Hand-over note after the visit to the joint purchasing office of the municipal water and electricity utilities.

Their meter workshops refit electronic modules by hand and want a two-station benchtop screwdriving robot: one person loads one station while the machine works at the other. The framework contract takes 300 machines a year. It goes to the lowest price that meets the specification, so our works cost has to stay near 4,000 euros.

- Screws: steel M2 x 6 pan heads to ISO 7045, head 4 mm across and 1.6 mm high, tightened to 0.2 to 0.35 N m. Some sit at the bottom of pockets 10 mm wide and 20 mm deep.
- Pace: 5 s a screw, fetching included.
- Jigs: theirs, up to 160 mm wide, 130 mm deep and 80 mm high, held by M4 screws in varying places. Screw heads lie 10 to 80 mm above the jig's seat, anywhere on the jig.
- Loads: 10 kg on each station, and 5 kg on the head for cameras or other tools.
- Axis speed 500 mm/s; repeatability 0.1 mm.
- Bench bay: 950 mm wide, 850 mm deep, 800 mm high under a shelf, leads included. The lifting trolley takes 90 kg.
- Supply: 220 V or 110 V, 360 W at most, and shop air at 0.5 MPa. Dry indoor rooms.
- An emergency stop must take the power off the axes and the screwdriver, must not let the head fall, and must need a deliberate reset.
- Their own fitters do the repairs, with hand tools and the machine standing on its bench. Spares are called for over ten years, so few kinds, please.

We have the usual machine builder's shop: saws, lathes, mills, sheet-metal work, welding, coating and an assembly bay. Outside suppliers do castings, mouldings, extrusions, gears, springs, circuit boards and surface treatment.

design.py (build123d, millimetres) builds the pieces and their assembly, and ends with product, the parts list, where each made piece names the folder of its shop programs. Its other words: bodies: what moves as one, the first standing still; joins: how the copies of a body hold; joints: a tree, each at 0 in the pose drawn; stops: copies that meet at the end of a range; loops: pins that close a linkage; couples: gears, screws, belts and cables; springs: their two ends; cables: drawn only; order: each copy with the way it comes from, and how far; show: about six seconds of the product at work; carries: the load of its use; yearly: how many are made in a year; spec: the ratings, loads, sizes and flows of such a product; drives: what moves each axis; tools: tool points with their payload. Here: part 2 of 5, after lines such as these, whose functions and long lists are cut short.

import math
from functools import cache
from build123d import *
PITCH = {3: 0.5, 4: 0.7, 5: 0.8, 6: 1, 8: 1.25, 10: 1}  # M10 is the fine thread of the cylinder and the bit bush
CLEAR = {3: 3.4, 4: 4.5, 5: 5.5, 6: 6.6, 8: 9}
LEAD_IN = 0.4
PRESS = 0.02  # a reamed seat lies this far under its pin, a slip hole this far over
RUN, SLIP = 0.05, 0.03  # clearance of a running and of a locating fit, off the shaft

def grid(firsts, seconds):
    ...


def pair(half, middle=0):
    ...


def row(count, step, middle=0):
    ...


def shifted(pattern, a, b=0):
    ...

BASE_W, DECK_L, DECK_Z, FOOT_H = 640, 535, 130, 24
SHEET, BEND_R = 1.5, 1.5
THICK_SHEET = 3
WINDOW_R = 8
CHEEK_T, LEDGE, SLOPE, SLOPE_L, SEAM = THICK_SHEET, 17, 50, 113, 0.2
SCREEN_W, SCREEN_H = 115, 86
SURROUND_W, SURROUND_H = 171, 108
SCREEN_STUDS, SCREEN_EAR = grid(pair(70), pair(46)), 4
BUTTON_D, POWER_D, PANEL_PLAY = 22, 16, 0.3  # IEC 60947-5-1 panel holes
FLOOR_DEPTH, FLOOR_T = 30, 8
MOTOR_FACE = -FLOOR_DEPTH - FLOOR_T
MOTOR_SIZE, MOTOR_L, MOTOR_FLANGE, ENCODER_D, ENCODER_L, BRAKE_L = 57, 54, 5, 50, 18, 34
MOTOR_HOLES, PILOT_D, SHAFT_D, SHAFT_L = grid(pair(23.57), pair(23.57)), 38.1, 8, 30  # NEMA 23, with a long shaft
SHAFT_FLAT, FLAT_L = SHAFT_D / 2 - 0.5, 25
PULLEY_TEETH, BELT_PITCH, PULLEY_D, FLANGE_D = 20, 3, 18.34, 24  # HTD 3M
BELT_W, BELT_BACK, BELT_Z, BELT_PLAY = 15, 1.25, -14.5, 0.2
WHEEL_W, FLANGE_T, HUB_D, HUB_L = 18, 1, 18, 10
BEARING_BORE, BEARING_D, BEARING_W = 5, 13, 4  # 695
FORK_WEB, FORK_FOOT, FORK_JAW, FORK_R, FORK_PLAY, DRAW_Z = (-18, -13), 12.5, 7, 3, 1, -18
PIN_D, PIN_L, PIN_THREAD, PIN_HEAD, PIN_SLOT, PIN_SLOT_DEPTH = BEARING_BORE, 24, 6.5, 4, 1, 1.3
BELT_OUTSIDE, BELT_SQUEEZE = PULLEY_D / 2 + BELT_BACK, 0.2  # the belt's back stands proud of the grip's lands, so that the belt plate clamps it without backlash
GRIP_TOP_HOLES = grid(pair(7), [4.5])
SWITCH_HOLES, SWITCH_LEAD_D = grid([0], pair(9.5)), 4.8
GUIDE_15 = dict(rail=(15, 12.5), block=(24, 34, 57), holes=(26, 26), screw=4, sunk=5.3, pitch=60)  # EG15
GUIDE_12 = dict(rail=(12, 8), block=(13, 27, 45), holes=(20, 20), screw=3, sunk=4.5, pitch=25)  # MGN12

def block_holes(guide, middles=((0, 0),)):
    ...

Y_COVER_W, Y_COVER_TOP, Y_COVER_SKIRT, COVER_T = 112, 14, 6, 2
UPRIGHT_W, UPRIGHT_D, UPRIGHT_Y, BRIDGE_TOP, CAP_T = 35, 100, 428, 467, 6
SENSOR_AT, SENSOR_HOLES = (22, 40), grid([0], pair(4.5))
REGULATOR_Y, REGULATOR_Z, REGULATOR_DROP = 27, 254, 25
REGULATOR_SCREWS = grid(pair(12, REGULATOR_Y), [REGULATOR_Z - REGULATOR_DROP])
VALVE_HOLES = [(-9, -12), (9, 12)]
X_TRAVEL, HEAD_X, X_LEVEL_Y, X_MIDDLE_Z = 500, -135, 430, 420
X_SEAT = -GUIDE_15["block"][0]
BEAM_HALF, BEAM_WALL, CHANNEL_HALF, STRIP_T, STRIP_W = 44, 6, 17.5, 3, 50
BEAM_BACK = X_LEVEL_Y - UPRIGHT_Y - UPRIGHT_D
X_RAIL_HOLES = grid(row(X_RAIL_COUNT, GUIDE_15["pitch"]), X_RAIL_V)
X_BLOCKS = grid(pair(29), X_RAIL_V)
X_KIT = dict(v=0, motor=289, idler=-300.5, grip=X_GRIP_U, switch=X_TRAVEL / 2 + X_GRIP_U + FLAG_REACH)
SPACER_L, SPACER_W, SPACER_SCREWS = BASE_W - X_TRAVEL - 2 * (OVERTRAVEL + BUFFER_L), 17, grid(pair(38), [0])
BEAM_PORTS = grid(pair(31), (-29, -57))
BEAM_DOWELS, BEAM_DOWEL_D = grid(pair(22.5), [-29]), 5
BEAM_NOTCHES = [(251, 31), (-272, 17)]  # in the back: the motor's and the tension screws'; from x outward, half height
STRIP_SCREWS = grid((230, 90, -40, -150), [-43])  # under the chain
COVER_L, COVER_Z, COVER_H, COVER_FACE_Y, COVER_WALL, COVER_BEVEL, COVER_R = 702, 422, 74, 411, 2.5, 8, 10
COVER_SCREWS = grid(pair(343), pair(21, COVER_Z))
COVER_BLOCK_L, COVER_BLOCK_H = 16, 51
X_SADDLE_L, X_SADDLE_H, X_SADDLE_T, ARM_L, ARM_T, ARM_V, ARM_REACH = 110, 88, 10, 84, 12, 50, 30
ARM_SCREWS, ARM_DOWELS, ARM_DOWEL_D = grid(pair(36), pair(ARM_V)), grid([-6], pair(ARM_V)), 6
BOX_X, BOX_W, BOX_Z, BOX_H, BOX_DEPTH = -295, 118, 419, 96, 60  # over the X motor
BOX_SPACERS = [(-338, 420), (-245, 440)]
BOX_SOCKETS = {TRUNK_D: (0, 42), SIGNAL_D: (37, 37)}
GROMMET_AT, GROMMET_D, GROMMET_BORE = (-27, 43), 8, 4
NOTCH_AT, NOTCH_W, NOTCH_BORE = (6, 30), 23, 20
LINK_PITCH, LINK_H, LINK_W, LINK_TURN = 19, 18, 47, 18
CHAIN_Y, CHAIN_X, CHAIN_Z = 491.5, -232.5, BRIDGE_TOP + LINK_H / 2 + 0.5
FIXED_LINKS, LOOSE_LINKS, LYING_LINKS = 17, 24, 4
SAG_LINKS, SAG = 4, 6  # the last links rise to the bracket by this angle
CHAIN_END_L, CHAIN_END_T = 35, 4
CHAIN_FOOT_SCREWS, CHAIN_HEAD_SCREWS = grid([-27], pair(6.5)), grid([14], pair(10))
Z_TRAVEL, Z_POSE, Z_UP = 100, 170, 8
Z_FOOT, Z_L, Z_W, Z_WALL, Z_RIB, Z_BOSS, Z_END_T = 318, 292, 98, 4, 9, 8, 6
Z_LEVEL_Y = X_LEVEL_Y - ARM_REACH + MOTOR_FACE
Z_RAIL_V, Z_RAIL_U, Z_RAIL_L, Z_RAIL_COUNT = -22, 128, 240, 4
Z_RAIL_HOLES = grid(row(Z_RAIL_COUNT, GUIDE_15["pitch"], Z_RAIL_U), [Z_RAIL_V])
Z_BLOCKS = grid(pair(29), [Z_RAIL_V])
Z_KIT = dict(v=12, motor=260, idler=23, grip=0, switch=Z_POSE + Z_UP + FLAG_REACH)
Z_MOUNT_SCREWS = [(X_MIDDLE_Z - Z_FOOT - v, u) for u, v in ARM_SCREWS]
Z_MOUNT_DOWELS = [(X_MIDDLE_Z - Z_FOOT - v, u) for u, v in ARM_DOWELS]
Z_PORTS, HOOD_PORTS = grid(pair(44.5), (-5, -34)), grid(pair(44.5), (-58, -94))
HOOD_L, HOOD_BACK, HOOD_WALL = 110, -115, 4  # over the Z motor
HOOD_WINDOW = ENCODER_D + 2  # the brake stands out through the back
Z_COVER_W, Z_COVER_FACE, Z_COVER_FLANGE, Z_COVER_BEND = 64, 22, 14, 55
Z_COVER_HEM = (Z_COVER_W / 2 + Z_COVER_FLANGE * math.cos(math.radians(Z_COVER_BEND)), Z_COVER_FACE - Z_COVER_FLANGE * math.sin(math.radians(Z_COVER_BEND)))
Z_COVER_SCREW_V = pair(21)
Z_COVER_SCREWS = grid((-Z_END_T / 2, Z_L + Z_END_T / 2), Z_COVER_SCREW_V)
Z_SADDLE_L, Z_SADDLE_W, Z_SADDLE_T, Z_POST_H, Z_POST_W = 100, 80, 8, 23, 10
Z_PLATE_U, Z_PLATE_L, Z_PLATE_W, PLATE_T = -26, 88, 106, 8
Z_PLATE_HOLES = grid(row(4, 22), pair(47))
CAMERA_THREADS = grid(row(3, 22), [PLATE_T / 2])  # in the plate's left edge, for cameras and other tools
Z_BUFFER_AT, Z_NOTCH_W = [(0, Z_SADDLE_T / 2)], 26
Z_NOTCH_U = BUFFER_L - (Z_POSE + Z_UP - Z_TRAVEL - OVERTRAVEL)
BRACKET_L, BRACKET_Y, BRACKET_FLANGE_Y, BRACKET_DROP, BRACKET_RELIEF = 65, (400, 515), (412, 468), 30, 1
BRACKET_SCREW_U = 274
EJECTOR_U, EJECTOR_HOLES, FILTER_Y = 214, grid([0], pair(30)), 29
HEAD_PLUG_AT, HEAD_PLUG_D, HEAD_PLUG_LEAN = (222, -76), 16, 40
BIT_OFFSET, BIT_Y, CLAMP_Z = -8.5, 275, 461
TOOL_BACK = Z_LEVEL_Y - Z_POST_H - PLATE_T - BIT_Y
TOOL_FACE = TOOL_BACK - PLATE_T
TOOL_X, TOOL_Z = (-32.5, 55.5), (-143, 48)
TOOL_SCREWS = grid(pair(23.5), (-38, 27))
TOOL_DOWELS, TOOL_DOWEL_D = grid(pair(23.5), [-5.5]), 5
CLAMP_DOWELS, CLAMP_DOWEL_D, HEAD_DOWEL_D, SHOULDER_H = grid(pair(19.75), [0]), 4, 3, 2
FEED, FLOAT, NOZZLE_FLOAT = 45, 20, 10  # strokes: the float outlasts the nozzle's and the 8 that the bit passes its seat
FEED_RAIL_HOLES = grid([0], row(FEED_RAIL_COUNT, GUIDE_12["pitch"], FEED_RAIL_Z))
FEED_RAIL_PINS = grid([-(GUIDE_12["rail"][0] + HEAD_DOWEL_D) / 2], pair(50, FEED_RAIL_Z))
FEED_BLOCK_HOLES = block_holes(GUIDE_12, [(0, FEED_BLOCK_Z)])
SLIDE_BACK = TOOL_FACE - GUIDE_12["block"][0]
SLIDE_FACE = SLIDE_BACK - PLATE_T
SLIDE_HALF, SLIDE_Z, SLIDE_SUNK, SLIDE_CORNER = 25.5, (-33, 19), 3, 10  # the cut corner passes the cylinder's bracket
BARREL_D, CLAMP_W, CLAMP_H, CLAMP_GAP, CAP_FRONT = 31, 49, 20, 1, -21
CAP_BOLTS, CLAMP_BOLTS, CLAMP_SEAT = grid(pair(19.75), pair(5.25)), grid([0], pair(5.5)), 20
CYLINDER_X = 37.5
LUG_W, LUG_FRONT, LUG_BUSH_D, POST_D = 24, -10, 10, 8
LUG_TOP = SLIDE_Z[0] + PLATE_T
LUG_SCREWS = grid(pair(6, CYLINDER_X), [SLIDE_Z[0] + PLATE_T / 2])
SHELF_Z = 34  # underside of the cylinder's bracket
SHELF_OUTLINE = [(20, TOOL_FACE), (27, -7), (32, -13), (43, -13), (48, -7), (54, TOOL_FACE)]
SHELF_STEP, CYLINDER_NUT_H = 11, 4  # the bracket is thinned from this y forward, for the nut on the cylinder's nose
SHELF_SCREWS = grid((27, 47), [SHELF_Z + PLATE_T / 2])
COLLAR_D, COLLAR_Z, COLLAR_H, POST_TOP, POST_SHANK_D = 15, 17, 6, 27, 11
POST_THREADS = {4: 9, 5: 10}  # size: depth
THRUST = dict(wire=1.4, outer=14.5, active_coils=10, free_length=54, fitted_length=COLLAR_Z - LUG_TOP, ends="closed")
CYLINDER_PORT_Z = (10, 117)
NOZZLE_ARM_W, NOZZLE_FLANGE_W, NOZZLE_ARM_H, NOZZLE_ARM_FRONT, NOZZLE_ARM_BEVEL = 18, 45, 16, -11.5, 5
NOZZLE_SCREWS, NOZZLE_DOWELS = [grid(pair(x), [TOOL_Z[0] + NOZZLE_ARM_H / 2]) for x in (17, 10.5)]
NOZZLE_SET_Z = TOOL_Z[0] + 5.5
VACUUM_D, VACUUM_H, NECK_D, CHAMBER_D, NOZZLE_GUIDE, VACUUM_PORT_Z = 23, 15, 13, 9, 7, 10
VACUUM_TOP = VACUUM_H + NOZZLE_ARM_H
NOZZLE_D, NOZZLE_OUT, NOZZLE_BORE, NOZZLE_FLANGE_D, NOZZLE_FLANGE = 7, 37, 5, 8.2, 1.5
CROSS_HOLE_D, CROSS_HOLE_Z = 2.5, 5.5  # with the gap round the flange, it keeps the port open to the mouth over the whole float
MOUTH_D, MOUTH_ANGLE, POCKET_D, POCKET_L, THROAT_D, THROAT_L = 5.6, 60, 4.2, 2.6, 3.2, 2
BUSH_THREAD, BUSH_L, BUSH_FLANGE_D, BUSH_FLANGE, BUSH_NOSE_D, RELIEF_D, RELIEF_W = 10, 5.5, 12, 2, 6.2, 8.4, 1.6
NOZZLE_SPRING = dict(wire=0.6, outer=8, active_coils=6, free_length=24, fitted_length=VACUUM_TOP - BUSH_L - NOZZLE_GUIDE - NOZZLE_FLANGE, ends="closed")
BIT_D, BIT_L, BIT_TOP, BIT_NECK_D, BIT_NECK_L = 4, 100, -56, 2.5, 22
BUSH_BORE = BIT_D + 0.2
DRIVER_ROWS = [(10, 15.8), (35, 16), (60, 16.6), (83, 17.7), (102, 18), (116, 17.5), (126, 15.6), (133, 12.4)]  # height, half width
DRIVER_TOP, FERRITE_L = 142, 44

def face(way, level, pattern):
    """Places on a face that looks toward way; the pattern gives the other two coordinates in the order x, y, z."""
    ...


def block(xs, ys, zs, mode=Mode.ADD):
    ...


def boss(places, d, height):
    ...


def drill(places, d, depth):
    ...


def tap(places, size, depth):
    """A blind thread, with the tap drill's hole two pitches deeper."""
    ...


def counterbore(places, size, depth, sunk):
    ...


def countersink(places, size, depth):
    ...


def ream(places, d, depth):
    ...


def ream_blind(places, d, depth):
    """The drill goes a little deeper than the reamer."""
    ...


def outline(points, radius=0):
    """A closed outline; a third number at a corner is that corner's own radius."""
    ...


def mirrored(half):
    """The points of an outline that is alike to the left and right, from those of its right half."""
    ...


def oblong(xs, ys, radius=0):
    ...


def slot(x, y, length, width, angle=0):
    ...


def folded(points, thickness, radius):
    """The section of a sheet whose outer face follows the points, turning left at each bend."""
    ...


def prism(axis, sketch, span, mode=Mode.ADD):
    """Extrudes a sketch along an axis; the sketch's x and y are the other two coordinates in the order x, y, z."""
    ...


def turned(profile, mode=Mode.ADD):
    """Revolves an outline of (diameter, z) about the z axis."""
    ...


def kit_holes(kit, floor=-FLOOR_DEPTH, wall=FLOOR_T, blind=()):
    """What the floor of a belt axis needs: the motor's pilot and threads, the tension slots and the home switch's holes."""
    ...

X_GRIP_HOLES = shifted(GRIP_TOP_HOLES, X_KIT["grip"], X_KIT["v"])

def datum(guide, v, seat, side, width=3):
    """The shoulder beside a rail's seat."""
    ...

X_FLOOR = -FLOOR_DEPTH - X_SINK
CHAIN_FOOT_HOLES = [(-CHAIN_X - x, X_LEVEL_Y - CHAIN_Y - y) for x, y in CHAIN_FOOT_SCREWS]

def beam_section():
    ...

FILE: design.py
def make_beam():
    with BuildPart() as part:
        prism("X", beam_section(), pair(BASE_W / 2))
        for start, half in BEAM_NOTCHES:
            prism("Z", oblong((start, math.copysign(BASE_W, start)), pair(half), WINDOW_R), (BEAM_BACK, BEAM_BACK + BEAM_WALL), Mode.SUBTRACT)
        kit_holes(X_KIT, X_FLOOR, FLOOR_T + 2)
        drill(face("+Z", X_SEAT, X_RAIL_HOLES), 4, 10)
        tap(face("-X", -BASE_W / 2, BEAM_PORTS) + face("+X", BASE_W / 2, BEAM_PORTS), 5, 12)
        ream(face("-X", -BASE_W / 2, BEAM_DOWELS) + face("+X", BASE_W / 2, BEAM_DOWELS), BEAM_DOWEL_D - PRESS, 11)
        drill(face("-Y", -BEAM_HALF, STRIP_SCREWS), 3, BEAM_WALL + 1)
        tap(face("-Y", -BEAM_HALF - STRIP_T, CHAIN_FOOT_HOLES), 3, 6)
        drill(face("-Z", BEAM_BACK, [(-x, X_MIDDLE_Z - z) for x, z in BOX_SPACERS[1:]]), 4, BEAM_WALL)
    return part.part


def make_top_strip():
    with BuildPart() as part:
        block(pair(BASE_W / 2 - SEAM), (-STRIP_T, 0), (-0.5 - STRIP_W, -1))
        countersink(face("-Y", -STRIP_T, STRIP_SCREWS), 3, STRIP_T)
    return part.part


def beam_cover_section():
    half, depth, wall = COVER_H / 2, COVER_BEVEL, COVER_WALL
    upper = [(0, half - depth, COVER_R), (depth - wall, half, 1.5), (depth, half, 0.5), (depth, half - wall, 0.5), (depth - wall / 2, half - wall, 0.5), (wall, half - depth - 0.8, COVER_R - wall)]
    return outline(upper + [(y, -z, r) for y, z, r in reversed(upper)])


def make_beam_cover():
    with BuildPart() as part:
        prism("X", beam_cover_section(), pair(COVER_L / 2))
        drill(face("-Y", 0, shifted(COVER_SCREWS, 0, -COVER_Z)), CLEAR[3], COVER_WALL)
    return part.part


def make_cover_block():
    depth = UPRIGHT_Y - COVER_FACE_Y - COVER_WALL
    with BuildPart() as part:
        block(pair(COVER_BLOCK_L / 2), (0, depth), pair(COVER_BLOCK_H / 2))
        drill(face("-Y", 0, [(0, z - COVER_Z) for _, z in COVER_SCREWS[:2]]), CLEAR[3], depth)
    return part.part


def make_x_saddle():
    """Its two arms reach over and under the beam's cover and carry the Z body."""
    half = [(ARM_L / 2, ARM_V + ARM_T / 2, 1), (ARM_L / 2, X_SADDLE_H / 2, 6), (X_SADDLE_L / 2, X_SADDLE_H / 2, 2)]
    with BuildPart() as part:
        prism("Z", outline(mirrored(half + [(u, -v, r) for u, v, r in reversed(half)])), (0, X_SADDLE_T))
        for v in pair(ARM_V):
            prism("Z", oblong(pair(ARM_L / 2), pair(ARM_T / 2, v), 1), (X_SADDLE_T, ARM_REACH))
        counterbore(face("+Z", X_SADDLE_T, block_holes(GUIDE_15, X_BLOCKS) + X_GRIP_HOLES + SPACER_SCREWS), 4, X_SADDLE_T, 5)
        tap(face("+Z", ARM_REACH, ARM_SCREWS), 5, 14)
        ream_blind(face("+Z", ARM_REACH, ARM_DOWELS), ARM_DOWEL_D - PRESS, 10)
    return part.part


def notch(width):
    """The notch in the motor box's top, which is open at the rim."""
    x, depth = NOTCH_AT
    return slot(x, 0, 2 * depth + width, width, 90) & oblong(pair(width, x), (0, BOX_DEPTH))


def make_motor_box():
    """A folded tray, open toward the beam: z = 0 is its rim."""
    height, bend = BOX_DEPTH + SHEET, BEND_R + SHEET
    with BuildPart() as part:
        for axis, along, across in (("X", BOX_W, BOX_H), ("Y", BOX_H, BOX_W)):
            prism(axis, folded([(across / 2, 0), (across / 2, height), (-across / 2, height), (-across / 2, 0)], SHEET, BEND_R), pair(along / 2 - bend))
        drill(face("+Z", height, [(BOX_X - x, z - BOX_Z) for x, z in BOX_SPACERS]), CLEAR[4], SHEET)
        for d, at in BOX_SOCKETS.items():
            drill(face("-Y", -BOX_H / 2, [at]), d + PANEL_PLAY, SHEET)
        drill(face("-Y", -BOX_H / 2, [GROMMET_AT]), GROMMET_D, SHEET)
        prism("Y", notch(NOTCH_W), (BOX_H / 2 - SHEET, BOX_H / 2), Mode.SUBTRACT)
    return part.part


# ================================================================ Z unit
def z_body_section():
    side, wall, rail = Z_W / 2, Z_W / 2 - Z_WALL, GUIDE_15["rail"][0] / 2
    frame = outline(mirrored([(wall, MOTOR_FACE), (wall, MOTOR_FACE - Z_RIB), (side, MOTOR_FACE - Z_RIB), (side, -1), (side - Z_BOSS, -1), (side - Z_BOSS, -8), (wall, -11), (wall, -FLOOR_DEPTH)]), 0.5)
    return frame + oblong((Z_RAIL_V - rail - 2, Z_RAIL_V + rail), (-FLOOR_DEPTH - 1, X_SEAT)) + datum(GUIDE_15, Z_RAIL_V, X_SEAT, -1, 2)


def make_z_body():
    with BuildPart() as part:
        prism("X", z_body_section(), (0, Z_L))
        kit_holes(Z_KIT)
        drill(face("+Z", X_SEAT, Z_RAIL_HOLES), 4, X_SEAT - MOTOR_FACE)
        drill(face("+Z", -FLOOR_DEPTH, Z_MOUNT_SCREWS), CLEAR[5], FLOOR_T)
        ream(face("-Z", MOTOR_FACE, Z_MOUNT_DOWELS), ARM_DOWEL_D + PRESS, FLOOR_T)
        tap(face("-X", 0, Z_PORTS) + face("+X", Z_L, Z_PORTS), 3, 7.5)
    return part.part


def make_z_cover():
    with BuildPart() as part:
        prism("X", folded(mirrored([Z_COVER_HEM, (Z_COVER_W / 2, Z_COVER_FACE)]), COVER_T, COVER_T), (-Z_END_T, Z_L + Z_END_T))
        drill(face("+Z", Z_COVER_FACE, Z_COVER_SCREWS), CLEAR[3], COVER_T)
    return part.part


def z_end_plate(back, way, pattern):
    """Its nose fits inside the Z cover, and carries a buffer."""
    front, outside = Z_COVER_FACE - COVER_T, Z_END_T * (way == "+X")
    with BuildPart() as part:
        prism("X", outline(mirrored([(Z_COVER_W / 2 - COVER_T, front), (Z_W / 2 - 6, 1.5, 6), (Z_W / 2, -1), (Z_W / 2, back, 1)])), (0, Z_END_T))
        countersink(face(way, outside, pattern), 3, Z_END_T)
        drill(face(way, outside, Z_BUFFER_AT), 4, Z_END_T)
        tap(face("+Z", front, grid([Z_END_T / 2], Z_COVER_SCREW_V)), 3, 7.5)
    return part.part


Z_DRAW_AT = [(Z_KIT["v"], DRAW_Z)]


def make_z_top_plate():
    return z_end_plate(HOOD_BACK, "+X", Z_PORTS + HOOD_PORTS)


def make_z_bottom_plate():
    plain = z_end_plate(MOTOR_FACE - Z_RIB, "-X", Z_PORTS)
    with BuildPart() as part:
        add(plain)
        drill(face("-X", 0, Z_DRAW_AT), CLEAR[4], Z_END_T)
    return part.part


def hood_section():
    side, rim = Z_W / 2, MOTOR_FACE - Z_RIB - SEAM
    ribs = [p for _, n in HOOD_PORTS[:2] for p in ((side - Z_WALL, n + 6), (side - Z_BOSS, n + 3), (side - Z_BOSS, n - 3), (side - Z_WALL, n - 6))]
    return outline(mirrored([(side, HOOD_BACK, 1), (side, rim), (side - Z_WALL, rim), *ribs, (side - Z_WALL, HOOD_BACK + HOOD_WALL)]), 0.5)


BRACKET_SCREWS = [(BRACKET_SCREW_U, n) for _, n in HOOD_PORTS[:2]]
EJECTOR_SCREWS = shifted(EJECTOR_HOLES, EJECTOR_U)


def make_z_motor_cover():
    with BuildPart() as part:
        prism("X", hood_section(), (Z_L - HOOD_L, Z_L))
        tap(face("+X", Z_L, HOOD_PORTS), 3, 7.5)
        drill(face("-Y", -Z_W / 2, BRACKET_SCREWS), 3, Z_BOSS)
        drill(face("-Y", -Z_W / 2, [HEAD_PLUG_AT]), HEAD_PLUG_D + 0.5, Z_WALL)
        drill(face("-Z", HOOD_BACK, EJECTOR_SCREWS), 3, HOOD_WALL)
        ream(face("-Z", HOOD_BACK, [(Z_KIT["motor"], Z_KIT["v"])]), HOOD_WINDOW, HOOD_WALL)
    return part.part


Z_GRIP_HOLES = shifted(GRIP_TOP_HOLES, Z_KIT["grip"], Z_KIT["v"])


def make_z_saddle():
    """Its posts come forward through the slots on each side of the Z cover."""
    post = Z_PLATE_HOLES[-1][1]
    (low, high), tip = pair(Z_PLATE_L / 2, Z_PLATE_U), post + Z_POST_W / 2
    half = [(Z_NOTCH_U, Z_NOTCH_W / 2, 6), (low, Z_NOTCH_W / 2, 1), (low, tip, 1), (high, tip, 1), (high, Z_SADDLE_W / 2, 6), (Z_SADDLE_L / 2, Z_SADDLE_W / 2, 2)]
    with BuildPart() as part:
        prism("Z", outline(half + [(u, -v, r) for u, v, r in reversed(half)]), (0, Z_SADDLE_T))
        for v in pair(post):
            prism("Z", oblong((low, high), pair(Z_POST_W / 2, v), 1), (Z_SADDLE_T, Z_POST_H))
        counterbore(face("+Z", Z_SADDLE_T, block_holes(GUIDE_15, Z_BLOCKS) + Z_GRIP_HOLES), 4, Z_SADDLE_T, 4.5)
        tap(face("+Z", Z_POST_H, shifted(Z_PLATE_HOLES, Z_PLATE_U)), 4, 11)
    return part.part


def make_z_plate():
    middle = Z_FOOT + Z_POSE + Z_PLATE_U - CLAMP_Z
    screws, dowels = [[(z - middle, -BIT_OFFSET - x) for x, z in pattern] for pattern in (TOOL_SCREWS, TOOL_DOWELS)]
    with BuildPart() as part:
        prism("Z", oblong(pair(Z_PLATE_L / 2), pair(Z_PLATE_W / 2), 3), (0, PLATE_T))
        counterbore(face("+Z", PLATE_T, Z_PLATE_HOLES), 4, PLATE_T, 4.5)
        drill(face("+Z", PLATE_T, screws), 5, PLATE_T)
        ream(face("+Z", PLATE_T, dowels), TOOL_DOWEL_D + PRESS, PLATE_T)
        tap(face("+Y", Z_PLATE_W / 2, CAMERA_THREADS), 4, 10)
    return part.part


def chain_turns(lying):
    """The angle at each pivot of the loose links, from the beam to the head, while so many of them lie on the beam."""
    turns = [LINK_TURN * max(0, min(1, k + 1 - lying, lying + 180 / LINK_TURN - k)) for k in range(LOOSE_LINKS + 1)]
    turns[-1 - SAG_LINKS] -= SAG
    turns[-1] += SAG
    return turns


def chain_places():
    place, places = Pos(CHAIN_X + FIXED_LINKS * LINK_PITCH, CHAIN_Y, CHAIN_Z), []
    for turn in chain_turns(LYING_LINKS):
        places.append(place := place * Rot(0, -turn, 0))
        place = place * Pos(LINK_PITCH, 0, 0)
    return places


CHAIN_PLACES = chain_places()
BRACKET_AT = Vector(HEAD_X + Z_W / 2, 0, CHAIN_PLACES[-1].position.Z + LINK_H / 2 + THICK_SHEET)
BRACKET_TOP_HOLES = [(CHAIN_PLACES[-1].position.X - x - BRACKET_AT.X, CHAIN_Y + y) for x, y in CHAIN_HEAD_SCREWS]
BRACKET_SIDE_HOLES = [(Z_LEVEL_Y - n, Z_FOOT + u - BRACKET_AT.Z) for u, n in BRACKET_SCREWS]


def make_chain_bracket():
    with BuildPart() as part:
        prism("Y", folded([(BRACKET_L, 0), (0, 0), (0, -BRACKET_DROP)], THICK_SHEET, THICK_SHEET), BRACKET_FLANGE_Y)
        block((2 * THICK_SHEET + BRACKET_RELIEF, BRACKET_L), BRACKET_Y, (-THICK_SHEET, 0))
        drill(face("+Z", 0, BRACKET_TOP_HOLES) + face("-X", 0, BRACKET_SIDE_HOLES), CLEAR[3], THICK_SHEET)
    return part.part


def coil(spring):
    with BuildPart() as part:
        boss([Pos()], spring["outer"], spring["fitted_length"])
        drill([Rot(180, 0, 0)], spring["outer"] - 2 * spring["wire"], spring["fitted_length"])
    return part.part


# ================================================================ head
def make_tool_plate():
    with BuildPart() as part:
        prism("Y", oblong(TOOL_X, TOOL_Z, 1), (TOOL_FACE, TOOL_BACK))
        counterbore(face("-Y", TOOL_FACE, TOOL_SCREWS), 5, PLATE_T, 5.2)
        counterbore(face("+Y", TOOL_BACK, SHELF_SCREWS), 4, PLATE_T, 4.5)
        drill(face("-Y", TOOL_FACE, FEED_RAIL_HOLES), 3, PLATE_T)
        drill(face("-Y", TOOL_FACE, NOZZLE_SCREWS), 4, PLATE_T)
        ream(face("-Y", TOOL_FACE, FEED_RAIL_PINS + NOZZLE_DOWELS), HEAD_DOWEL_D - PRESS, PLATE_T)
        ream(face("-Y", TOOL_FACE, TOOL_DOWELS), TOOL_DOWEL_D - PRESS, PLATE_T)
    return part.part


def make_slide_plate():
    """The guide block is pushed against the shoulder on its back."""
    (low, high), tip, shoulder = SLIDE_Z, CYLINDER_X + LUG_W / 2, SLIDE_BACK + SHOULDER_H
    corners = [(-SLIDE_HALF, low), (tip, low), (tip, LUG_TOP + 2), (SLIDE_HALF, LUG_TOP + 2, 6), (SLIDE_HALF, high - SLIDE_CORNER), (SLIDE_HALF - SLIDE_CORNER, high), (-SLIDE_HALF, high)]
    with BuildPart() as part:
        prism("Y", outline(corners, 1), (SLIDE_FACE, shoulder))
        block((-GUIDE_12["block"][1] / 2, tip), (SLIDE_BACK, shoulder), SLIDE_Z, Mode.SUBTRACT)
        counterbore(face("-Y", SLIDE_FACE, FEED_BLOCK_HOLES), 3, PLATE_T, SLIDE_SUNK)
        drill(face("-Y", SLIDE_FACE, CLAMP_BOLTS), 4, PLATE_T)
        drill(face("-Y", SLIDE_FACE, LUG_SCREWS), CLEAR[4], PLATE_T)
        for level, at in zip((shoulder, SLIDE_BACK), CLAMP_DOWELS):
            ream(face("+Y", level, [at]), CLAMP_DOWEL_D - PRESS, level - SLIDE_FACE)
    return part.part


def make_driver_clamp():
    with BuildPart() as part:
        prism("Z", oblong(pair(CLAMP_W / 2), (CLAMP_GAP / 2, SLIDE_FACE)), pair(CLAMP_H / 2))
        drill(face("+Z", CLAMP_H / 2, [(0, 0)]), BARREL_D, CLAMP_H)
        tap(face("-Y", CLAMP_GAP / 2, CAP_BOLTS), 4, 10)
        counterbore(face("-Y", 0, CLAMP_BOLTS), 4, SLIDE_FACE, CLAMP_SEAT)
        ream_blind(face("+Y", SLIDE_FACE, CLAMP_DOWELS), CLAMP_DOWEL_D + PRESS, 6.5)
    return part.part


def make_clamp_cap():
    with BuildPart() as part:
        prism("Z", oblong(pair(CLAMP_W / 2), (CAP_FRONT, -CLAMP_GAP / 2)), pair(CLAMP_H / 2))
        drill(face("+Z", CLAMP_H / 2, [(0, 0)]), BARREL_D, CLAMP_H)
        counterbore(face("-Y", CAP_FRONT, CAP_BOLTS), 4, -CAP_FRONT, 4.5)
    return part.part


def make_thrust_lug():
    with BuildPart() as part:
        prism("Z", outline(mirrored([(LUG_W / 2, SLIDE_FACE), (LUG_W / 2, LUG_FRONT, 2)])), (0, PLATE_T))
        ream(face("+Z", PLATE_T, [(0, 0)]), LUG_BUSH_D - PRESS, PLATE_T)
        tap(face("+Y", SLIDE_FACE, shifted(LUG_SCREWS, -CYLINDER_X, -SLIDE_Z[0])), 4, 10)
    return part.part


def make_cylinder_bracket():
    with BuildPart() as part:
        prism("Z", outline(SHELF_OUTLINE), (0, PLATE_T))
        block(TOOL_X, (-TOOL_FACE, SHELF_STEP), (0, PLATE_T - CYLINDER_NUT_H), Mode.SUBTRACT)
        drill(face("+Z", PLATE_T, [(CYLINDER_X, 0)]), 10.2, PLATE_T)  # the cylinder's nose, M10 x 1
        tap(face("+Y", TOOL_FACE, shifted(SHELF_SCREWS, 0, -SHELF_Z)), 4, 10)
    return part.part


def make_thrust_post():
    """Screwed on the cylinder's rod: its collar presses the thrust spring, and its shoulder ends the float."""
    foot, shoulder, stem = SLIDE_Z[0], LUG_TOP + FLOAT, POST_D - RUN
    with BuildPart() as part:
        turned([(0, foot), (stem - 0.8, foot), (stem, foot + LEAD_IN), (stem, shoulder), (POST_SHANK_D, shoulder), (POST_SHANK_D, COLLAR_Z), (COLLAR_D, COLLAR_Z),
                (COLLAR_D, COLLAR_Z + COLLAR_H), (POST_SHANK_D, COLLAR_Z + COLLAR_H), (POST_SHANK_D, POST_TOP), (0, POST_TOP)])
        tap(face("+Z", POST_TOP, [(0, 0)]), 5, POST_THREADS[5])
        tap(face("-Z", foot, [(0, 0)]), 4, POST_THREADS[4])
    return part.part


def make_thrust_spring():
    return coil(THRUST)


def make_nozzle_bracket():
    flange, half = TOOL_FACE - PLATE_T, NOZZLE_ARM_W / 2
    with BuildPart() as part:
        prism("Z", outline(mirrored([(NOZZLE_FLANGE_W / 2, TOOL_FACE), (NOZZLE_FLANGE_W / 2, flange, 1), (half, flange, 3.5), (half, NOZZLE_ARM_FRONT + NOZZLE_ARM_BEVEL),
                                     (half - NOZZLE_ARM_BEVEL, NOZZLE_ARM_FRONT)])), (0, NOZZLE_ARM_H))
        ream(face("-Z", 0, [(0, 0)]), NECK_D, NOZZLE_ARM_H)
        drill(face("+Y", TOOL_FACE, shifted(NOZZLE_SCREWS, 0, -TOOL_Z[0])), CLEAR[4], PLATE_T)
        ream_blind(face("+Y", TOOL_FACE, shifted(NOZZLE_DOWELS, 0, -TOOL_Z[0])), HEAD_DOWEL_D + PRESS, 4.5)
        drill(face("-Y", NOZZLE_ARM_FRONT, [(0, NOZZLE_SET_Z - TOOL_Z[0])]), 4, -NOZZLE_ARM_FRONT)
    return part.part


def make_vacuum_body():
    neck, thread_end = NECK_D - SLIP, VACUUM_TOP - BUSH_L - PITCH[BUSH_THREAD]
    with BuildPart() as part:
        turned([(NOZZLE_D, 0), (VACUUM_D - 1.6, 0), (VACUUM_D, 0.8), (VACUUM_D, VACUUM_H), (neck, VACUUM_H), (neck, VACUUM_TOP - LEAD_IN), (neck - 0.8, VACUUM_TOP),
                (BUSH_THREAD, VACUUM_TOP), (BUSH_THREAD, thread_end), (CHAMBER_D, thread_end), (CHAMBER_D, NOZZLE_GUIDE), (NOZZLE_D, NOZZLE_GUIDE)])
        drill(face("-X", -VACUUM_D / 2, [(0, VACUUM_PORT_Z)]), 5, VACUUM_D / 2)
    return part.part


def make_nozzle():
    tube, top, tip = NOZZLE_D - RUN, NOZZLE_GUIDE + NOZZLE_FLANGE, -NOZZLE_OUT
    cone, seat = (MOUTH_D - POCKET_D) / 2 / math.tan(math.radians(MOUTH_ANGLE / 2)), tip + POCKET_L
    with BuildPart() as part:
        turned([(MOUTH_D, tip), (tube - 0.4, tip), (tube, tip + 0.2), (tube, NOZZLE_GUIDE), (NOZZLE_FLANGE_D, NOZZLE_GUIDE), (NOZZLE_FLANGE_D, top), (NOZZLE_BORE, top),
                (NOZZLE_BORE, seat + THROAT_L + 0.3), (THROAT_D, seat + THROAT_L), (THROAT_D, seat), (POCKET_D, seat), (POCKET_D, tip + cone)])
        drill(face("+X", NOZZLE_D / 2, [(0, CROSS_HOLE_Z)]), CROSS_HOLE_D, NOZZLE_D)
    return part.part


def make_nozzle_spring():
    return coil(NOZZLE_SPRING)


def make_bit_bush():
    """Screwed into the vacuum body, so that nozzle and spring can be changed. Its long gap round the bit is the seal, and its nose ends the nozzle's float."""
    top, nose, foot, relief = VACUUM_TOP + BUSH_FLANGE, NOZZLE_GUIDE + NOZZLE_FLANGE + NOZZLE_FLOAT, VACUUM_TOP - BUSH_L, VACUUM_TOP - RELIEF_W
    with BuildPart() as part:
        turned([(BUSH_BORE, nose), (BUSH_NOSE_D - 0.4, nose), (BUSH_NOSE_D, nose + 0.2), (BUSH_NOSE_D, foot), (BUSH_THREAD - 1.4, foot), (BUSH_THREAD, foot + 0.7), (BUSH_THREAD, relief), (RELIEF_D, relief),
                (RELIEF_D, VACUUM_TOP), (BUSH_FLANGE_D, VACUUM_TOP), (BUSH_FLANGE_D, top), (BUSH_BORE + 2 * LEAD_IN, top), (BUSH_BORE, top - LEAD_IN)])
        block(pair(BUSH_FLANGE_D), pair(PIN_SLOT / 2), (top - PIN_SLOT, top), Mode.SUBTRACT)
    return part.part


# ================================================================ standard parts
KEY = {3: 2.5, 4: 3, 5: 4, 6: 5, 8: 6}


def hexagon(flats, span, mode=Mode.ADD):
    corners = [(flats / math.sqrt(3) * math.cos(k * math.pi / 3), flats / math.sqrt(3) * math.sin(k * math.pi / 3)) for k in range(6)]
    prism("Z", outline(corners), span, mode)


def shank(size, length):
    point = min(0.12 * size, 0.6)
    return [(size, point - length), (size - 2 * point, -length), (0, -length)]


@cache
def make_cap_screw(size, length):
    head = {3: 5.5, 4: 7, 5: 8.5, 6: 10, 8: 13}[size]
    with BuildPart() as part:
        turned([(0, size), (0.9 * head, size), (head, 0.9 * size), (head, 0), (size, 0), *shank(size, length)])
        hexagon(KEY[size], (0.45 * size, size), Mode.SUBTRACT)
    return part.part


@cache
def make_pan_screw(size, length):
    head, height = {3: (5.6, 2.4), 4: (8, 3.1)}[size]
    with BuildPart() as part:
        turned([(0, height), (0.6 * head, height), (0.88 * head, 0.76 * height), (head, 0.45 * height), (head, 0), (size, 0), *shank(size, length)])
        for long, wide in ((0.26 * head, 0.06 * head), (0.06 * head, 0.26 * head)):
            block(pair(long), pair(wide), (0.4 * height, height), Mode.SUBTRACT)
    return part.part


@cache
def make_button_screw(size, length):
    head, height = 1.9 * size, 0.55 * size
    with BuildPart() as part:
        turned([(0, height), (0.4 * head, height), (0.7 * head, 0.72 * height), (0.91 * head, 0.4 * height), (head, 0.15 * height), (head, 0), (size, 0), *shank(size, length)])
        hexagon(KEY[size] - 0.5, (0.35 * height, height), Mode.SUBTRACT)
    return part.part


@cache
def make_countersunk_screw(size, length):
    with BuildPart() as part:
        turned([(0, 0), (2.24 * size, 0), (size, -0.62 * size), *shank(size, length)])
        hexagon(KEY[size] - 0.5, (-0.44 * size, 0), Mode.SUBTRACT)
    return part.part


@cache
def make_set_screw(size, length):
    with BuildPart() as part:
        turned([(0, 0), (size, 0), *shank(size, length)])
        hexagon(size / 2, (-0.39 * length, 0), Mode.SUBTRACT)
    return part.part


@cache
def make_ring(bore, outer, height):
    """Washers, bushes, standoffs and the rings of a ball bearing."""
    with BuildPart() as part:
        turned([(bore, 0), (outer, 0), (outer, height), (bore, height)])
    return part.part


@cache
def make_nut(size, flats, height):
    with BuildPart() as part:
        hexagon(flats, (0, height))
        drill([Pos(0, 0, height)], size, height)
    return part.part

@cache
def make_dowel(d, length):
    with BuildPart() as part:
        boss([Pos()], d, length)
        chamfer(part.edges().filter_by(GeomType.CIRCLE), d / 10)
    return part.part


def make_pull_dowel(d, length):
    """z = 0 is the end with the thread for the puller."""
    with BuildPart() as part:
        turned([(0, -6), (2.5, -6), (2.5, 0), (d, 0), (d, d / 10 - length), (0.8 * d, -length), (0, -length)])
    return part.part


def make_stud(size, length):
    with BuildPart() as part:
        turned([(0, 0), (size, 0), *[(d, -z) for d, z in shank(size, length)]])
    return part.part


def make_studded(d, height, size, length):
    """Rubber feet and buffers, on a threaded stud."""
    with BuildPart() as part:
        turned([(0, height), (d - 2, height), (d, height - 1), (d, 0), (size, 0), *shank(size, length)])
    return part.part


def make_thumb_screw():
    with BuildPart() as part:
        turned([(0, 9.5), (15.2, 9.5), (16, 9.1), (16, 6.4), (15.2, 6), (8, 6), (8, 0), (4, 0), *shank(4, 16)])
        drill([place * Pos(0, 0, 9.5) for place in PolarLocations(8.2, 24).local_locations], 1, 3.5)
    return part.part


def make_spacer(length):
    with BuildPart() as part:
        hexagon(7, (0, length))
        turned([(0, 0), (4, 0), *shank(4, 6)])
        drill([Pos(0, 0, length)], 4, 10)
    return part.part


# ================================================================ bought units
def rail_section(guide, play=0):
    width, height = guide["rail"]
    half, waist = width / 2 + play, 0.4 * width + play
    return outline(mirrored([(half, 0), (half, 0.25 * height), (waist, 0.38 * height), (waist, 0.55 * height - play), (half, 0.68 * height - play), (half, 0.9 * height + play), (half - 0.1 * height, height + play)]))


def make_rail(guide, length, count):
    with BuildPart() as part:
        prism("X", rail_section(guide), pair(length / 2))
        counterbore(face("+Z", guide["rail"][1], grid(row(count, guide["pitch"]), [0])), guide["screw"], guide["rail"][1], guide["sunk"])
    return part.part


def block_thread(guide):
    return 3.5 if guide is GUIDE_12 else 6


def make_guide_block(guide):
    """A steel body between two end caps with wipers; z = 0 is its top."""
    height, width, length = guide["block"]
    under = 4.5 - height if guide is not GUIDE_12 else 3 - height
    with BuildPart() as part:
        block(pair(0.35 * length), pair(width / 2), (under, 0))
        block(pair(length / 2), pair(width / 2 - 0.5), (under, -0.8))
        prism("X", Pos(0, -height) * rail_section(guide, 0.03), pair(length / 2), Mode.SUBTRACT)
        drill(face("+Z", 0, block_holes(guide)), guide["screw"], block_thread(guide))
    return part.part


def make_motor(brake=0):
    """z = 0 is its flange; behind the stator come the brake, if it has one, and the encoder's cap."""
    half, waist, cap = MOTOR_SIZE / 2, 19, -MOTOR_L - brake
    notched = mirrored([(waist, half), (waist, waist, 4), (half, waist), (half, -waist), (waist, -waist, 4), (waist, -half)])
    with BuildPart() as part:
        prism("Z", oblong(pair(half), pair(half), 4), (-MOTOR_FLANGE, 0))
        prism("Z", outline(notched), (-MOTOR_L, -MOTOR_FLANGE))
        boss(face("-Z", -MOTOR_L, [(0, 0)]), ENCODER_D, brake + ENCODER_L)
        turned([(ENCODER_D - 1, cap), (ENCODER_D, cap), (ENCODER_D, cap - 0.5), (ENCODER_D - 1, cap - 0.5)], Mode.SUBTRACT)
        boss([Pos()], PILOT_D, 1.6)
        drill(face("+Z", 0, MOTOR_HOLES), 5.2, MOTOR_FLANGE)
        drill([Pos(0, 0, 1.6)], SHAFT_D + 0.1, 12 - cap)
        drill([Pos(0, 0, -10)], 36, MOTOR_L - 20)
    return part.part


def make_motor_rotor(brake=0):
    """Its shaft has two flats, square to each other."""
    rear, flat = MOTOR_L + brake + 10, (SHAFT_L - FLAT_L, SHAFT_L)
    with BuildPart() as part:
        boss([Pos(0, 0, -rear)], SHAFT_D, rear + SHAFT_L)
        boss([Pos(0, 0, 10.1 - MOTOR_L)], 35.6, MOTOR_L - 20.2)
        block((SHAFT_FLAT, SHAFT_D), pair(SHAFT_D), flat, Mode.SUBTRACT)
        block(pair(SHAFT_D), (SHAFT_FLAT, SHAFT_D), flat, Mode.SUBTRACT)
    return part.part


def toothed_wheel(bore):
    turned([(bore, 0), (FLANGE_D, 0), (FLANGE_D, FLANGE_T), (PULLEY_D, FLANGE_T), (PULLEY_D, WHEEL_W - FLANGE_T), (FLANGE_D, WHEEL_W - FLANGE_T), (FLANGE_D, WHEEL_W), (bore, WHEEL_W)])
    drill([place * Pos(0, 0, WHEEL_W - FLANGE_T) for place in PolarLocations(PULLEY_D / 2 - 0.25, PULLEY_TEETH).local_locations], 1.9, WHEEL_W - 2 * FLANGE_T)


def hub_screws(radius):
    return [place for way in ("+X", "+Y") for place in face(way, radius, [(0, -HUB_L / 2)])]


def make_pulley():
    with BuildPart() as part:
        toothed_wheel(SHAFT_D)
        turned([(SHAFT_D, -HUB_L), (HUB_D, -HUB_L), (HUB_D, 0), (SHAFT_D, 0)])
        drill(hub_screws(HUB_D / 2), 4, (HUB_D - SHAFT_D) / 2 + 1)
    return part.part


def make_idler():
    with BuildPart() as part:
        toothed_wheel(BEARING_D - 2)
        drill(face("-Z", 0, [(0, 0)]) + face("+Z", WHEEL_W, [(0, 0)]), BEARING_D, BEARING_W)
    return part.part


def make_belt(kit):
    span, middle = kit["motor"] - kit["idler"], (kit["motor"] + kit["idler"]) / 2
    with BuildPart() as part:
        prism("Z", slot(middle, 0, span + 2 * BELT_OUTSIDE, 2 * BELT_OUTSIDE) - slot(middle, 0, span + PULLEY_D, PULLEY_D), pair(BELT_W / 2, BELT_Z))
    return part.part


def make_home_switch():
    with BuildPart() as part:
        block(pair(3.5), pair(13), (0, 3))
        block(pair(3), pair(6.5), (3, 16))
        block(pair(3), pair(2.5), (6, 16), Mode.SUBTRACT)
        drill(face("+Z", 3, SWITCH_HOLES), CLEAR[3], 3)
    return part.part


def link_eye():
    """The outer cheeks of a chain link, with the eyes for the pins of the link before it."""
    for s in (-1, 1):
        side = (s * LINK_W / 2, s * (LINK_W / 2 - 2))
        prism("Y", slot(6, 0, 30, LINK_H) & oblong((-LINK_H, 15), pair(LINK_H)), side)
    drill(face("+Y", LINK_W / 2, [(0, 0)]), 6.2, LINK_W)


def link_pin(at):
    """The inner cheeks and their pins."""
    for s in (-1, 1):
        prism("Y", slot(at - 5, 0, 24, 14) & oblong((at - 11.5, at + LINK_H), pair(LINK_H)), (s * (LINK_W / 2 - 2.2), s * (LINK_W / 2 - 4.5)))
        prism("Y", oblong((at - 11.5, at - 9.5), pair(LINK_H / 2)), (s * LINK_W / 2, s * (LINK_W / 2 - 4.5)))
        boss(face("+Y" if s > 0 else "-Y", s * (LINK_W / 2 - 2.2), [(at, 0)]), 6, 2)


@cache
def make_chain_link():
    with BuildPart() as part:
        link_eye()
        block((0.6, LINK_PITCH - 0.6), pair(LINK_W / 2 - 2.2), (-LINK_H / 2, 1.8 - LINK_H / 2))
        block((3, 15), pair(LINK_W / 2 - 2.2), (LINK_H / 2 - 1.8, LINK_H / 2))
        drill(face("+Y", LINK_W / 2, [(LINK_PITCH, 0)]) + face("-Y", -LINK_W / 2, [(LINK_PITCH, 0)]), LINK_H + 0.4, 2.1)
        link_pin(LINK_PITCH)
    return part.part


def make_chain_run():
    sole, inner, last = -LINK_H / 2 - 0.5, LINK_W / 2 - 2.2, FIXED_LINKS * LINK_PITCH
    steps = [Pos(k * LINK_PITCH, 0) for k in range(FIXED_LINKS)]
    cheek = (slot(6, 0, 30, LINK_H) & oblong((-LINK_H, 15), pair(LINK_H))) - slot(LINK_PITCH + 1, 0, LINK_H + 2.4, LINK_H + 0.4)
    with BuildPart() as part:
        block((-CHAIN_END_L, -9.5), pair(LINK_W / 2), (sole, sole + 3))
        block((-9.5, last - 9.5), pair(inner), (sole, sole + 2.3))
        drill(face("+Z", sole + 3, CHAIN_FOOT_SCREWS), CLEAR[3], 3)
        link_pin(last)
        for s in (-1, 1):
            prism("Y", oblong((-9.5, last - 9.5), pair(LINK_H / 2 - 1)), (s * (LINK_W / 2 - 1.5), s * (inner - 2.3)))
            prism("Y", outline([(-CHAIN_END_L, sole), (-9.5, sole), (-9.5, LINK_H / 2), (-20, LINK_H / 2), (-CHAIN_END_L, 2)]), (s * LINK_W / 2, s * (inner - 2.3)))
        prism("Y", Sketch([step * oblong((3, 15), (LINK_H / 2 - 1.8, LINK_H / 2)) for step in steps]), pair(inner))
        extrude(Sketch([Plane.XZ.offset(-y) * (step * cheek) for step in steps for y in (-LINK_W / 2, inner)]), LINK_W / 2 - inner, dir=(0, 1, 0))
    return part.part


def make_chain_end():
    with BuildPart() as part:
        link_eye()
        for s in (-1, 1):
            prism("Y", outline([(9.5, -LINK_H / 2), (CHAIN_END_L, -LINK_H / 2), (CHAIN_END_L, -2), (20, LINK_H / 2), (9.5, LINK_H / 2)]), (s * LINK_W / 2, s * (LINK_W / 2 - 4.5)))
        block((9.5, CHAIN_END_L), pair(LINK_W / 2), (-LINK_H / 2, CHAIN_END_T - LINK_H / 2))
        drill(face("-Z", -LINK_H / 2, CHAIN_HEAD_SCREWS), CLEAR[3], CHAIN_END_T)
    return part.part


# ---- electric screwdriver, in the head's frame
LEVER_Z, LEVER_W = (39, 103), 12
GRIP_RIBS, DRIVER_SEAM = row(10, 3.2, 101), 0.4


def driver_half(z):
    (low, first), (high, last) = next(rows for rows in zip(DRIVER_ROWS, DRIVER_ROWS[1:]) if z <= rows[1][0])
    return first + (last - first) * (z - low) / (high - low)


def lever_outline(play=0):
    half, low, high = LEVER_W / 2 - play, LEVER_Z[0] + play, LEVER_Z[1] - play
    return outline(mirrored([(half, low, half - 1), (half, high, 0.5)]))


def make_driver_case():
    """Two shells, with a seam down each side and ribs for the grip."""
    with BuildPart() as part:
        loft([Pos(0, 0, z) * oblong(pair(half), pair(half), 0.66 * half) for z, half in DRIVER_ROWS])
        turned([(0, 133), (23, 133), (22, DRIVER_TOP - 1.5), (19, DRIVER_TOP), (0, DRIVER_TOP)])
        boss(face("+Y", -5, [(s * driver_half(z), z) for s in (-1, 1) for z in GRIP_RIBS]), 1.6, 10)
        for s in (-1, 1):
            seam = [(s * (half - 2 * DRIVER_SEAM), z) for z, half in DRIVER_ROWS]
            prism("Y", outline([*seam, (s * 20, seam[-1][1]), (s * 20, seam[0][1])]), pair(DRIVER_SEAM / 2), Mode.SUBTRACT)
        prism("Y", lever_outline(), (-20, -14.5), Mode.SUBTRACT)
        drill([Pos(0, 0, 10) * Rot(180, 0, 0)], 26, 100)
    return part.part


def make_driver_lever():
    with BuildPart() as part:
        prism("Y", lever_outline(0.1), (-20, -14.5))
        prism("X", outline([(-14.5, LEVER_Z[0]), (-17.2, LEVER_Z[0]), (-19.3, LEVER_Z[1]), (-14.5, LEVER_Z[1])]), pair(LEVER_W), Mode.INTERSECT)
    return part.part


def make_driver_motor():
    """Brushless motor on its planetary gear."""
    with BuildPart() as part:
        turned([(0, -8), (26, -8), (26, 22), (24, 22), (24, 25), (26, 25), (26, 85), (10, 85), (10, 90), (0, 90)])
    return part.part


def make_driver_barrel():
    with BuildPart() as part:
        turned([(26, 10), (BARREL_D, 10), (BARREL_D, -38), (BARREL_D - 3, -42), (22, -43), (8.1, -43), (8.1, -30), (26, -30)])
    return part.part


def make_torque_ring():
    with BuildPart() as part:
        turned([(8.1, -43), (20, -43), (20, -50), (19, -51), (19, -54), (20.5, -55), (20.5, -64), (17, -66), (8.1, -66)])
        for z in (-46.5, -59.5):
            turned([(19, z), (21, z + 0.8), (21, z - 0.8)], Mode.SUBTRACT)
    return part.part


def make_driver_spindle():
    """Ball clutch, shaft and quick chuck; the socket has the bit's flat."""
    with BuildPart() as part:
        turned([(0, -8.1), (22, -8.1), (22, -14), (16, -14), (16, -29.9), (8, -29.9), (8, -66.1), (12, -66.1), (12, -74), (10, -75), (0, -75)])
        add(make_bit(), mode=Mode.SUBTRACT)
    return part.part


def make_driver_plug():
    with BuildPart() as part:
        turned([(0, DRIVER_TOP), (15, DRIVER_TOP), (15, DRIVER_TOP + 8), (0, DRIVER_TOP + 8)])
    return part.part


def make_driver_bail():
    half = [(11.3, 0, 137), (16, 0, 137), (11, 12, 150), (10, 16, 160)]
    with BuildPart() as part:
        with BuildLine() as wire:
            FilletPolyline(*half, *[(-x, y, z) for x, y, z in reversed(half)], radius=1.5)
        with BuildSketch(Plane(half[0], z_dir=(1, 0, 0))):
            Circle(0.9)
        sweep(path=wire.line)
    return part.part


@cache
def make_bit():
    """Its neck passes the nozzle's throat."""
    tip = BIT_TOP - BIT_L
    with BuildPart() as part:
        turned([(0, BIT_TOP), (BIT_D, BIT_TOP), (BIT_D, BIT_TOP - 9), (BIT_D - 0.8, BIT_TOP - 9.6), (BIT_D - 0.8, BIT_TOP - 11), (BIT_D, BIT_TOP - 11.6),
                (BIT_D, tip + BIT_NECK_L + 1.5), (BIT_NECK_D, tip + BIT_NECK_L), (BIT_NECK_D, tip + 1.6), (0.8, tip), (0, tip)])
        block((BIT_D / 2 - 1, BIT_D), pair(BIT_D), (BIT_TOP - 6, BIT_TOP), Mode.SUBTRACT)
        for a, b in grid((-1, 1), (-1, 1)):
            block((0.25 * a, BIT_D * a), (0.25 * b, BIT_D * b), (tip, tip + 3), Mode.SUBTRACT)
    return part.part


def make_ferrite():
    with BuildPart() as part:
        turned([(7, 0), (18, 0), (23, 4), (23, FERRITE_L - 4), (18, FERRITE_L), (7, FERRITE_L)])
    return part.part


def make_cable_tie():
    """It keeps the ferrite up on the driver's cable."""
    with BuildPart() as part:
        turned([(12, -1.25), (14, -1.25), (14, 1.25), (12, 1.25)])
        block((6.2, 10), pair(2.2), pair(2.2))
    return part.part


# ---- pneumatics
PISTON_TOP = 103


def make_cylinder():
    """z = 0 is the shoulder behind its nose."""
    with BuildPart() as part:
        boss([Pos(0, 0, -PLATE_T)], 10, PLATE_T)
        prism("Z", oblong(pair(9), pair(9), 3), (0, 18))
        boss([Pos(0, 0, 18)], 17.4, PISTON_TOP - 18)
        prism("Z", oblong(pair(9), pair(9), 3), (PISTON_TOP, 128))
        prism("X", oblong(pair(6), (128, 142), 3), pair(7))
        drill(face("+X", 7, [(0, 136)]), 5, 14)
        drill([Pos(0, 0, PISTON_TOP)], 16, PISTON_TOP - 18)
        drill([Pos(0, 0, 18)], 5.06, 18 + PLATE_T)
        drill(face("-Y", -9, grid([0], CYLINDER_PORT_Z)), 5, 5)
    return part.part


ROD_END = POST_TOP - 8 - SHELF_Z - PLATE_T


def make_cylinder_rod():
    with BuildPart() as part:
        turned([(0, PISTON_TOP), (15.94, PISTON_TOP), (15.94, 18 + FEED), (5, 18 + FEED), *shank(5, -ROD_END)])
    return part.part


def make_speed_controller():
    """Screwed in along -z; its tube leaves along +y."""
    with BuildPart() as part:
        turned([(0, 27), (7, 27), (7, 23), (4, 23), (4, 21), (9, 21), (9, 17), (12, 16), (12, 4), (8, 3), (8, 0), (5, 0), *shank(5, 4)])
        boss(face("+Y", 0, [(0, 10)]), 11, 17)
        boss(face("+Y", 17, [(0, 10)]), 12.5, 2)
        drill(face("+Y", 19, [(0, 10)]), 4, 10)
    return part.part


def make_elbow_nipple():
    with BuildPart() as part:
        turned([(0, 9), (5, 9), *shank(5, 4.5)])
        hexagon(10, (0, 4))
        drill([Pos(0, 0, 9)], 3, 13.5)
    return part.part


def make_elbow():
    with BuildPart() as part:
        turned([(0, 17), (9, 17), (10, 6), (8, 5), (8, 4), (0, 4)])
        boss(face("+Y", 0, [(0, 12)]), 9.5, 9)
        drill(face("+Y", 9, [(0, 12)]), 4, 6)
        drill(face("+Y", 3, [(0, 12)]), 3, 3)
        drill(face("-Z", 4, [(0, 0)]), 3, 9.5)
        drill(face("-Z", 4, [(0, 0)]), 5, 5)
    return part.part


def make_collet(tube):
    """The blue release ring of a push-in fitting."""
    with BuildPart() as part:
        turned([(tube, 0), (9, 0), (9, 1), (12, 1), (12, 2.5), (tube, 2.5)])
    return part.part


# the regulator's frame: x outward from the upright's face, z = 0 on the gauge's axis
REGULATOR_OUT, REGULATOR_PORT, GAUGE_STEM = 28, 30, 8


def make_regulator_body():
    with BuildPart() as part:
        prism("Z", oblong(pair(17, REGULATOR_OUT), pair(17), 5), (-14, 17))
        boss(face("-Z", -14, [(REGULATOR_OUT, 0)]), 26, 6)
        boss([Pos(REGULATOR_OUT, 0, 17)], 24, 10)
    return part.part


def make_regulator_bracket():
    with BuildPart() as part:
        prism("Y", folded([(REGULATOR_OUT + 16, 19), (0, 19), (0, -REGULATOR_DROP - 6)], 2, 2), pair(18))
        drill([Pos(REGULATOR_OUT, 0, 19)], 24, 2)
        drill(face("-X", 0, shifted(REGULATOR_SCREWS, -REGULATOR_Y, -REGULATOR_Z)), CLEAR[4], 2)
    return part.part


def make_regulator_knob():
    with BuildPart() as part:
        turned([(0, 0), (26, 0), (26, 4), (24, 24), (21, 26), (0, 26)])
        drill([place * Pos(0, 0, 26) for place in PolarLocations(13, 12).local_locations], 2.4, 21)
    return part.part


def make_gauge_stem():
    with BuildPart() as part:
        boss([Pos()], 10, 2)
        prism("Z", oblong(pair(6), pair(6), 1), (2, GAUGE_STEM))
    return part.part


def make_gauge():
    with BuildPart() as part:
        turned([(0, GAUGE_STEM - 3), (32, GAUGE_STEM - 3), (38, GAUGE_STEM), (38, 20), (40, 20), (40, 32), (36, 32), (36, 29), (0, 29)])
    return part.part


def make_regulator_port():
    """A brass elbow that points up."""
    with BuildPart() as part:
        hexagon(14, (0, 6))
        boss([Pos(0, 0, 6)], 12, REGULATOR_PORT - 17)
        boss(face("+Y", 0, [(0, REGULATOR_PORT - 17)]), 11.5, 12)
        drill(face("+Y", 12, [(0, REGULATOR_PORT - 17)]), 6, 8)
    return part.part


VALVE_T, VALVE_W, VALVE_PORTS = 18, 27, (-8, 8)
FITTING_BRANCH, FITTING_L, FITTING_REACH = 14, 24, 16  # the fitting in a valve's inlet


def make_valve(outlets):
    """x outward from the upright, z = 0 at the middle of its body; the outlets' fittings face the rear, inlet and silencers the front."""
    with BuildPart() as part:
        block((0, VALVE_T), pair(VALVE_W / 2), pair(25))
        boss(face("+Y", VALVE_W / 2, grid([VALVE_T / 2], outlets)), 11, 12)
        drill(face("+Y", VALVE_W / 2 + 12, grid([VALVE_T / 2], outlets)), 4, 9)
        boss(face("-Y", -VALVE_W / 2, [(VALVE_T / 2, 1.8 * z) for z in outlets]), 7, 5)
        drill(face("-Y", -VALVE_W / 2, [(VALVE_T / 2, 0)]), 5, 5)
        drill(face("+X", VALVE_T, VALVE_HOLES), CLEAR[3], VALVE_T)
    return part.part


def make_valve_inlet(tee):
    """Screwed in along -z; a tube leaves along +y, and from a tee another along +z."""
    with BuildPart() as part:
        turned([(0, FITTING_L), (12, FITTING_L), (12, 7), (8, 6), (8, 0), (5, 0), *shank(5, 4)])
        boss(face("+Y", 0, [(0, FITTING_BRANCH)]), 11.5, FITTING_REACH)
        drill(face("+Y", FITTING_REACH, [(0, FITTING_BRANCH)]) + face("+Z", FITTING_L, [(0, 0)] * tee), 6, 6)
    return part.part


def make_valve_coil():
    with BuildPart() as part:
        block((0.5, VALVE_T - 0.5), pair(VALVE_W / 2 - 1), (25, 64))
        boss([Pos(VALVE_T / 2, 0, 64)], 13, 8)
        block((1, VALVE_T - 1), (VALVE_W / 2 - 1, VALVE_W / 2 + 16), (40, 62))
    return part.part


def make_ejector():
    """Vacuum generator with its switch; z = 0 lies on the Z motor's cover, x points up."""
    with BuildPart() as part:
        block(pair(14), pair(36), (0, 15))
        block((-28, -14), (-10, 20), (0, 15))
        boss(face("+Y", 36, [(0, 7.5)]), 10, 8)
        drill(face("+Z", 15, EJECTOR_HOLES), CLEAR[3], 15)
    return part.part


def make_vacuum_filter():
    with BuildPart() as part:
        boss(face("+X", 14, [(FILTER_Y, 7.5)]), 14, 26)
        boss(face("+X", 40, [(FILTER_Y, 7.5)]), 10, 6)
    return part.part


def make_ring_sensor():
    """x = 0 on its screws; the ring stands out beyond the bridge's end."""
    with BuildPart() as part:
        prism("Z", outline(mirrored([(9, 5, 1), (9, -43, 8.9)])).rotate(Axis.Z, -90), (6, 25))
        block(pair(4.5), pair(9), (0, 6))
        drill([Pos(-33, 0, 25)], 7, 19)
        counterbore(face("+Z", 25, SENSOR_HOLES), 3, 25, 10.5)
        drill(face("-Y", -9, grid((-19, -10), [19])), 3.5, 18)
    return part.part


# ---- console
def make_screen():
    with BuildPart() as part:
        block(pair(SCREEN_W / 2 - 0.2), pair(SCREEN_H / 2 - 0.2), (-SHEET, 0))
        block(pair(76), pair(51), (-SHEET - SCREEN_EAR, -SHEET))
        block(pair(62), (-44, 38), (-16, -SHEET - SCREEN_EAR))
        drill(face("+Z", -SHEET, SCREEN_STUDS), CLEAR[3], SCREEN_EAR)
    return part.part


def make_screen_surround():
    with BuildPart() as part:
        prism("Z", oblong(pair(SURROUND_W / 2), pair(SURROUND_H / 2), 4) - oblong(pair(SCREEN_W / 2 - 0.5), pair(SCREEN_H / 2 - 0.5)), (0, 0.4))
    return part.part


def switch_barrel(d):
    """The threaded barrel and the contact block of a panel switch."""
    return [(d, 0), (d, -14), (d - 2, -14), (d - 2, -32), (0, -32)]


def make_stop_switch():
    with BuildPart() as part:
        turned([(0, 14), (20, 14), (20, 6), (28, 5), (29, 0), *switch_barrel(BUTTON_D)])
    return part.part


def make_stop_button():
    with BuildPart() as part:
        turned([(0, 14), (34, 14), (38, 16), (38, 21), (36, 24), (29, 26), (28, 25.5), (14, 27), (0, 27.3)])
    return part.part


def make_start_switch():
    with BuildPart() as part:
        turned([(0, 5), (24, 5), (24, 8), (27, 8), (28.5, 5), (28.5, 0), *switch_barrel(BUTTON_D)])
    return part.part


def make_start_button():
    with BuildPart() as part:
        turned([(0, 5), (23.6, 5), (23.6, 9.5), (22, 10.3), (0, 10.5)])
    return part.part


def make_power_switch():
    with BuildPart() as part:
        turned([(0, 0), *switch_barrel(POWER_D)])
        prism("Z", oblong(pair(9), pair(9), 1), (0, 7))
    return part.part


def make_power_button():
    with BuildPart() as part:
        prism("Z", oblong(pair(7), pair(7), 1), (7, 10.5))
    return part.part
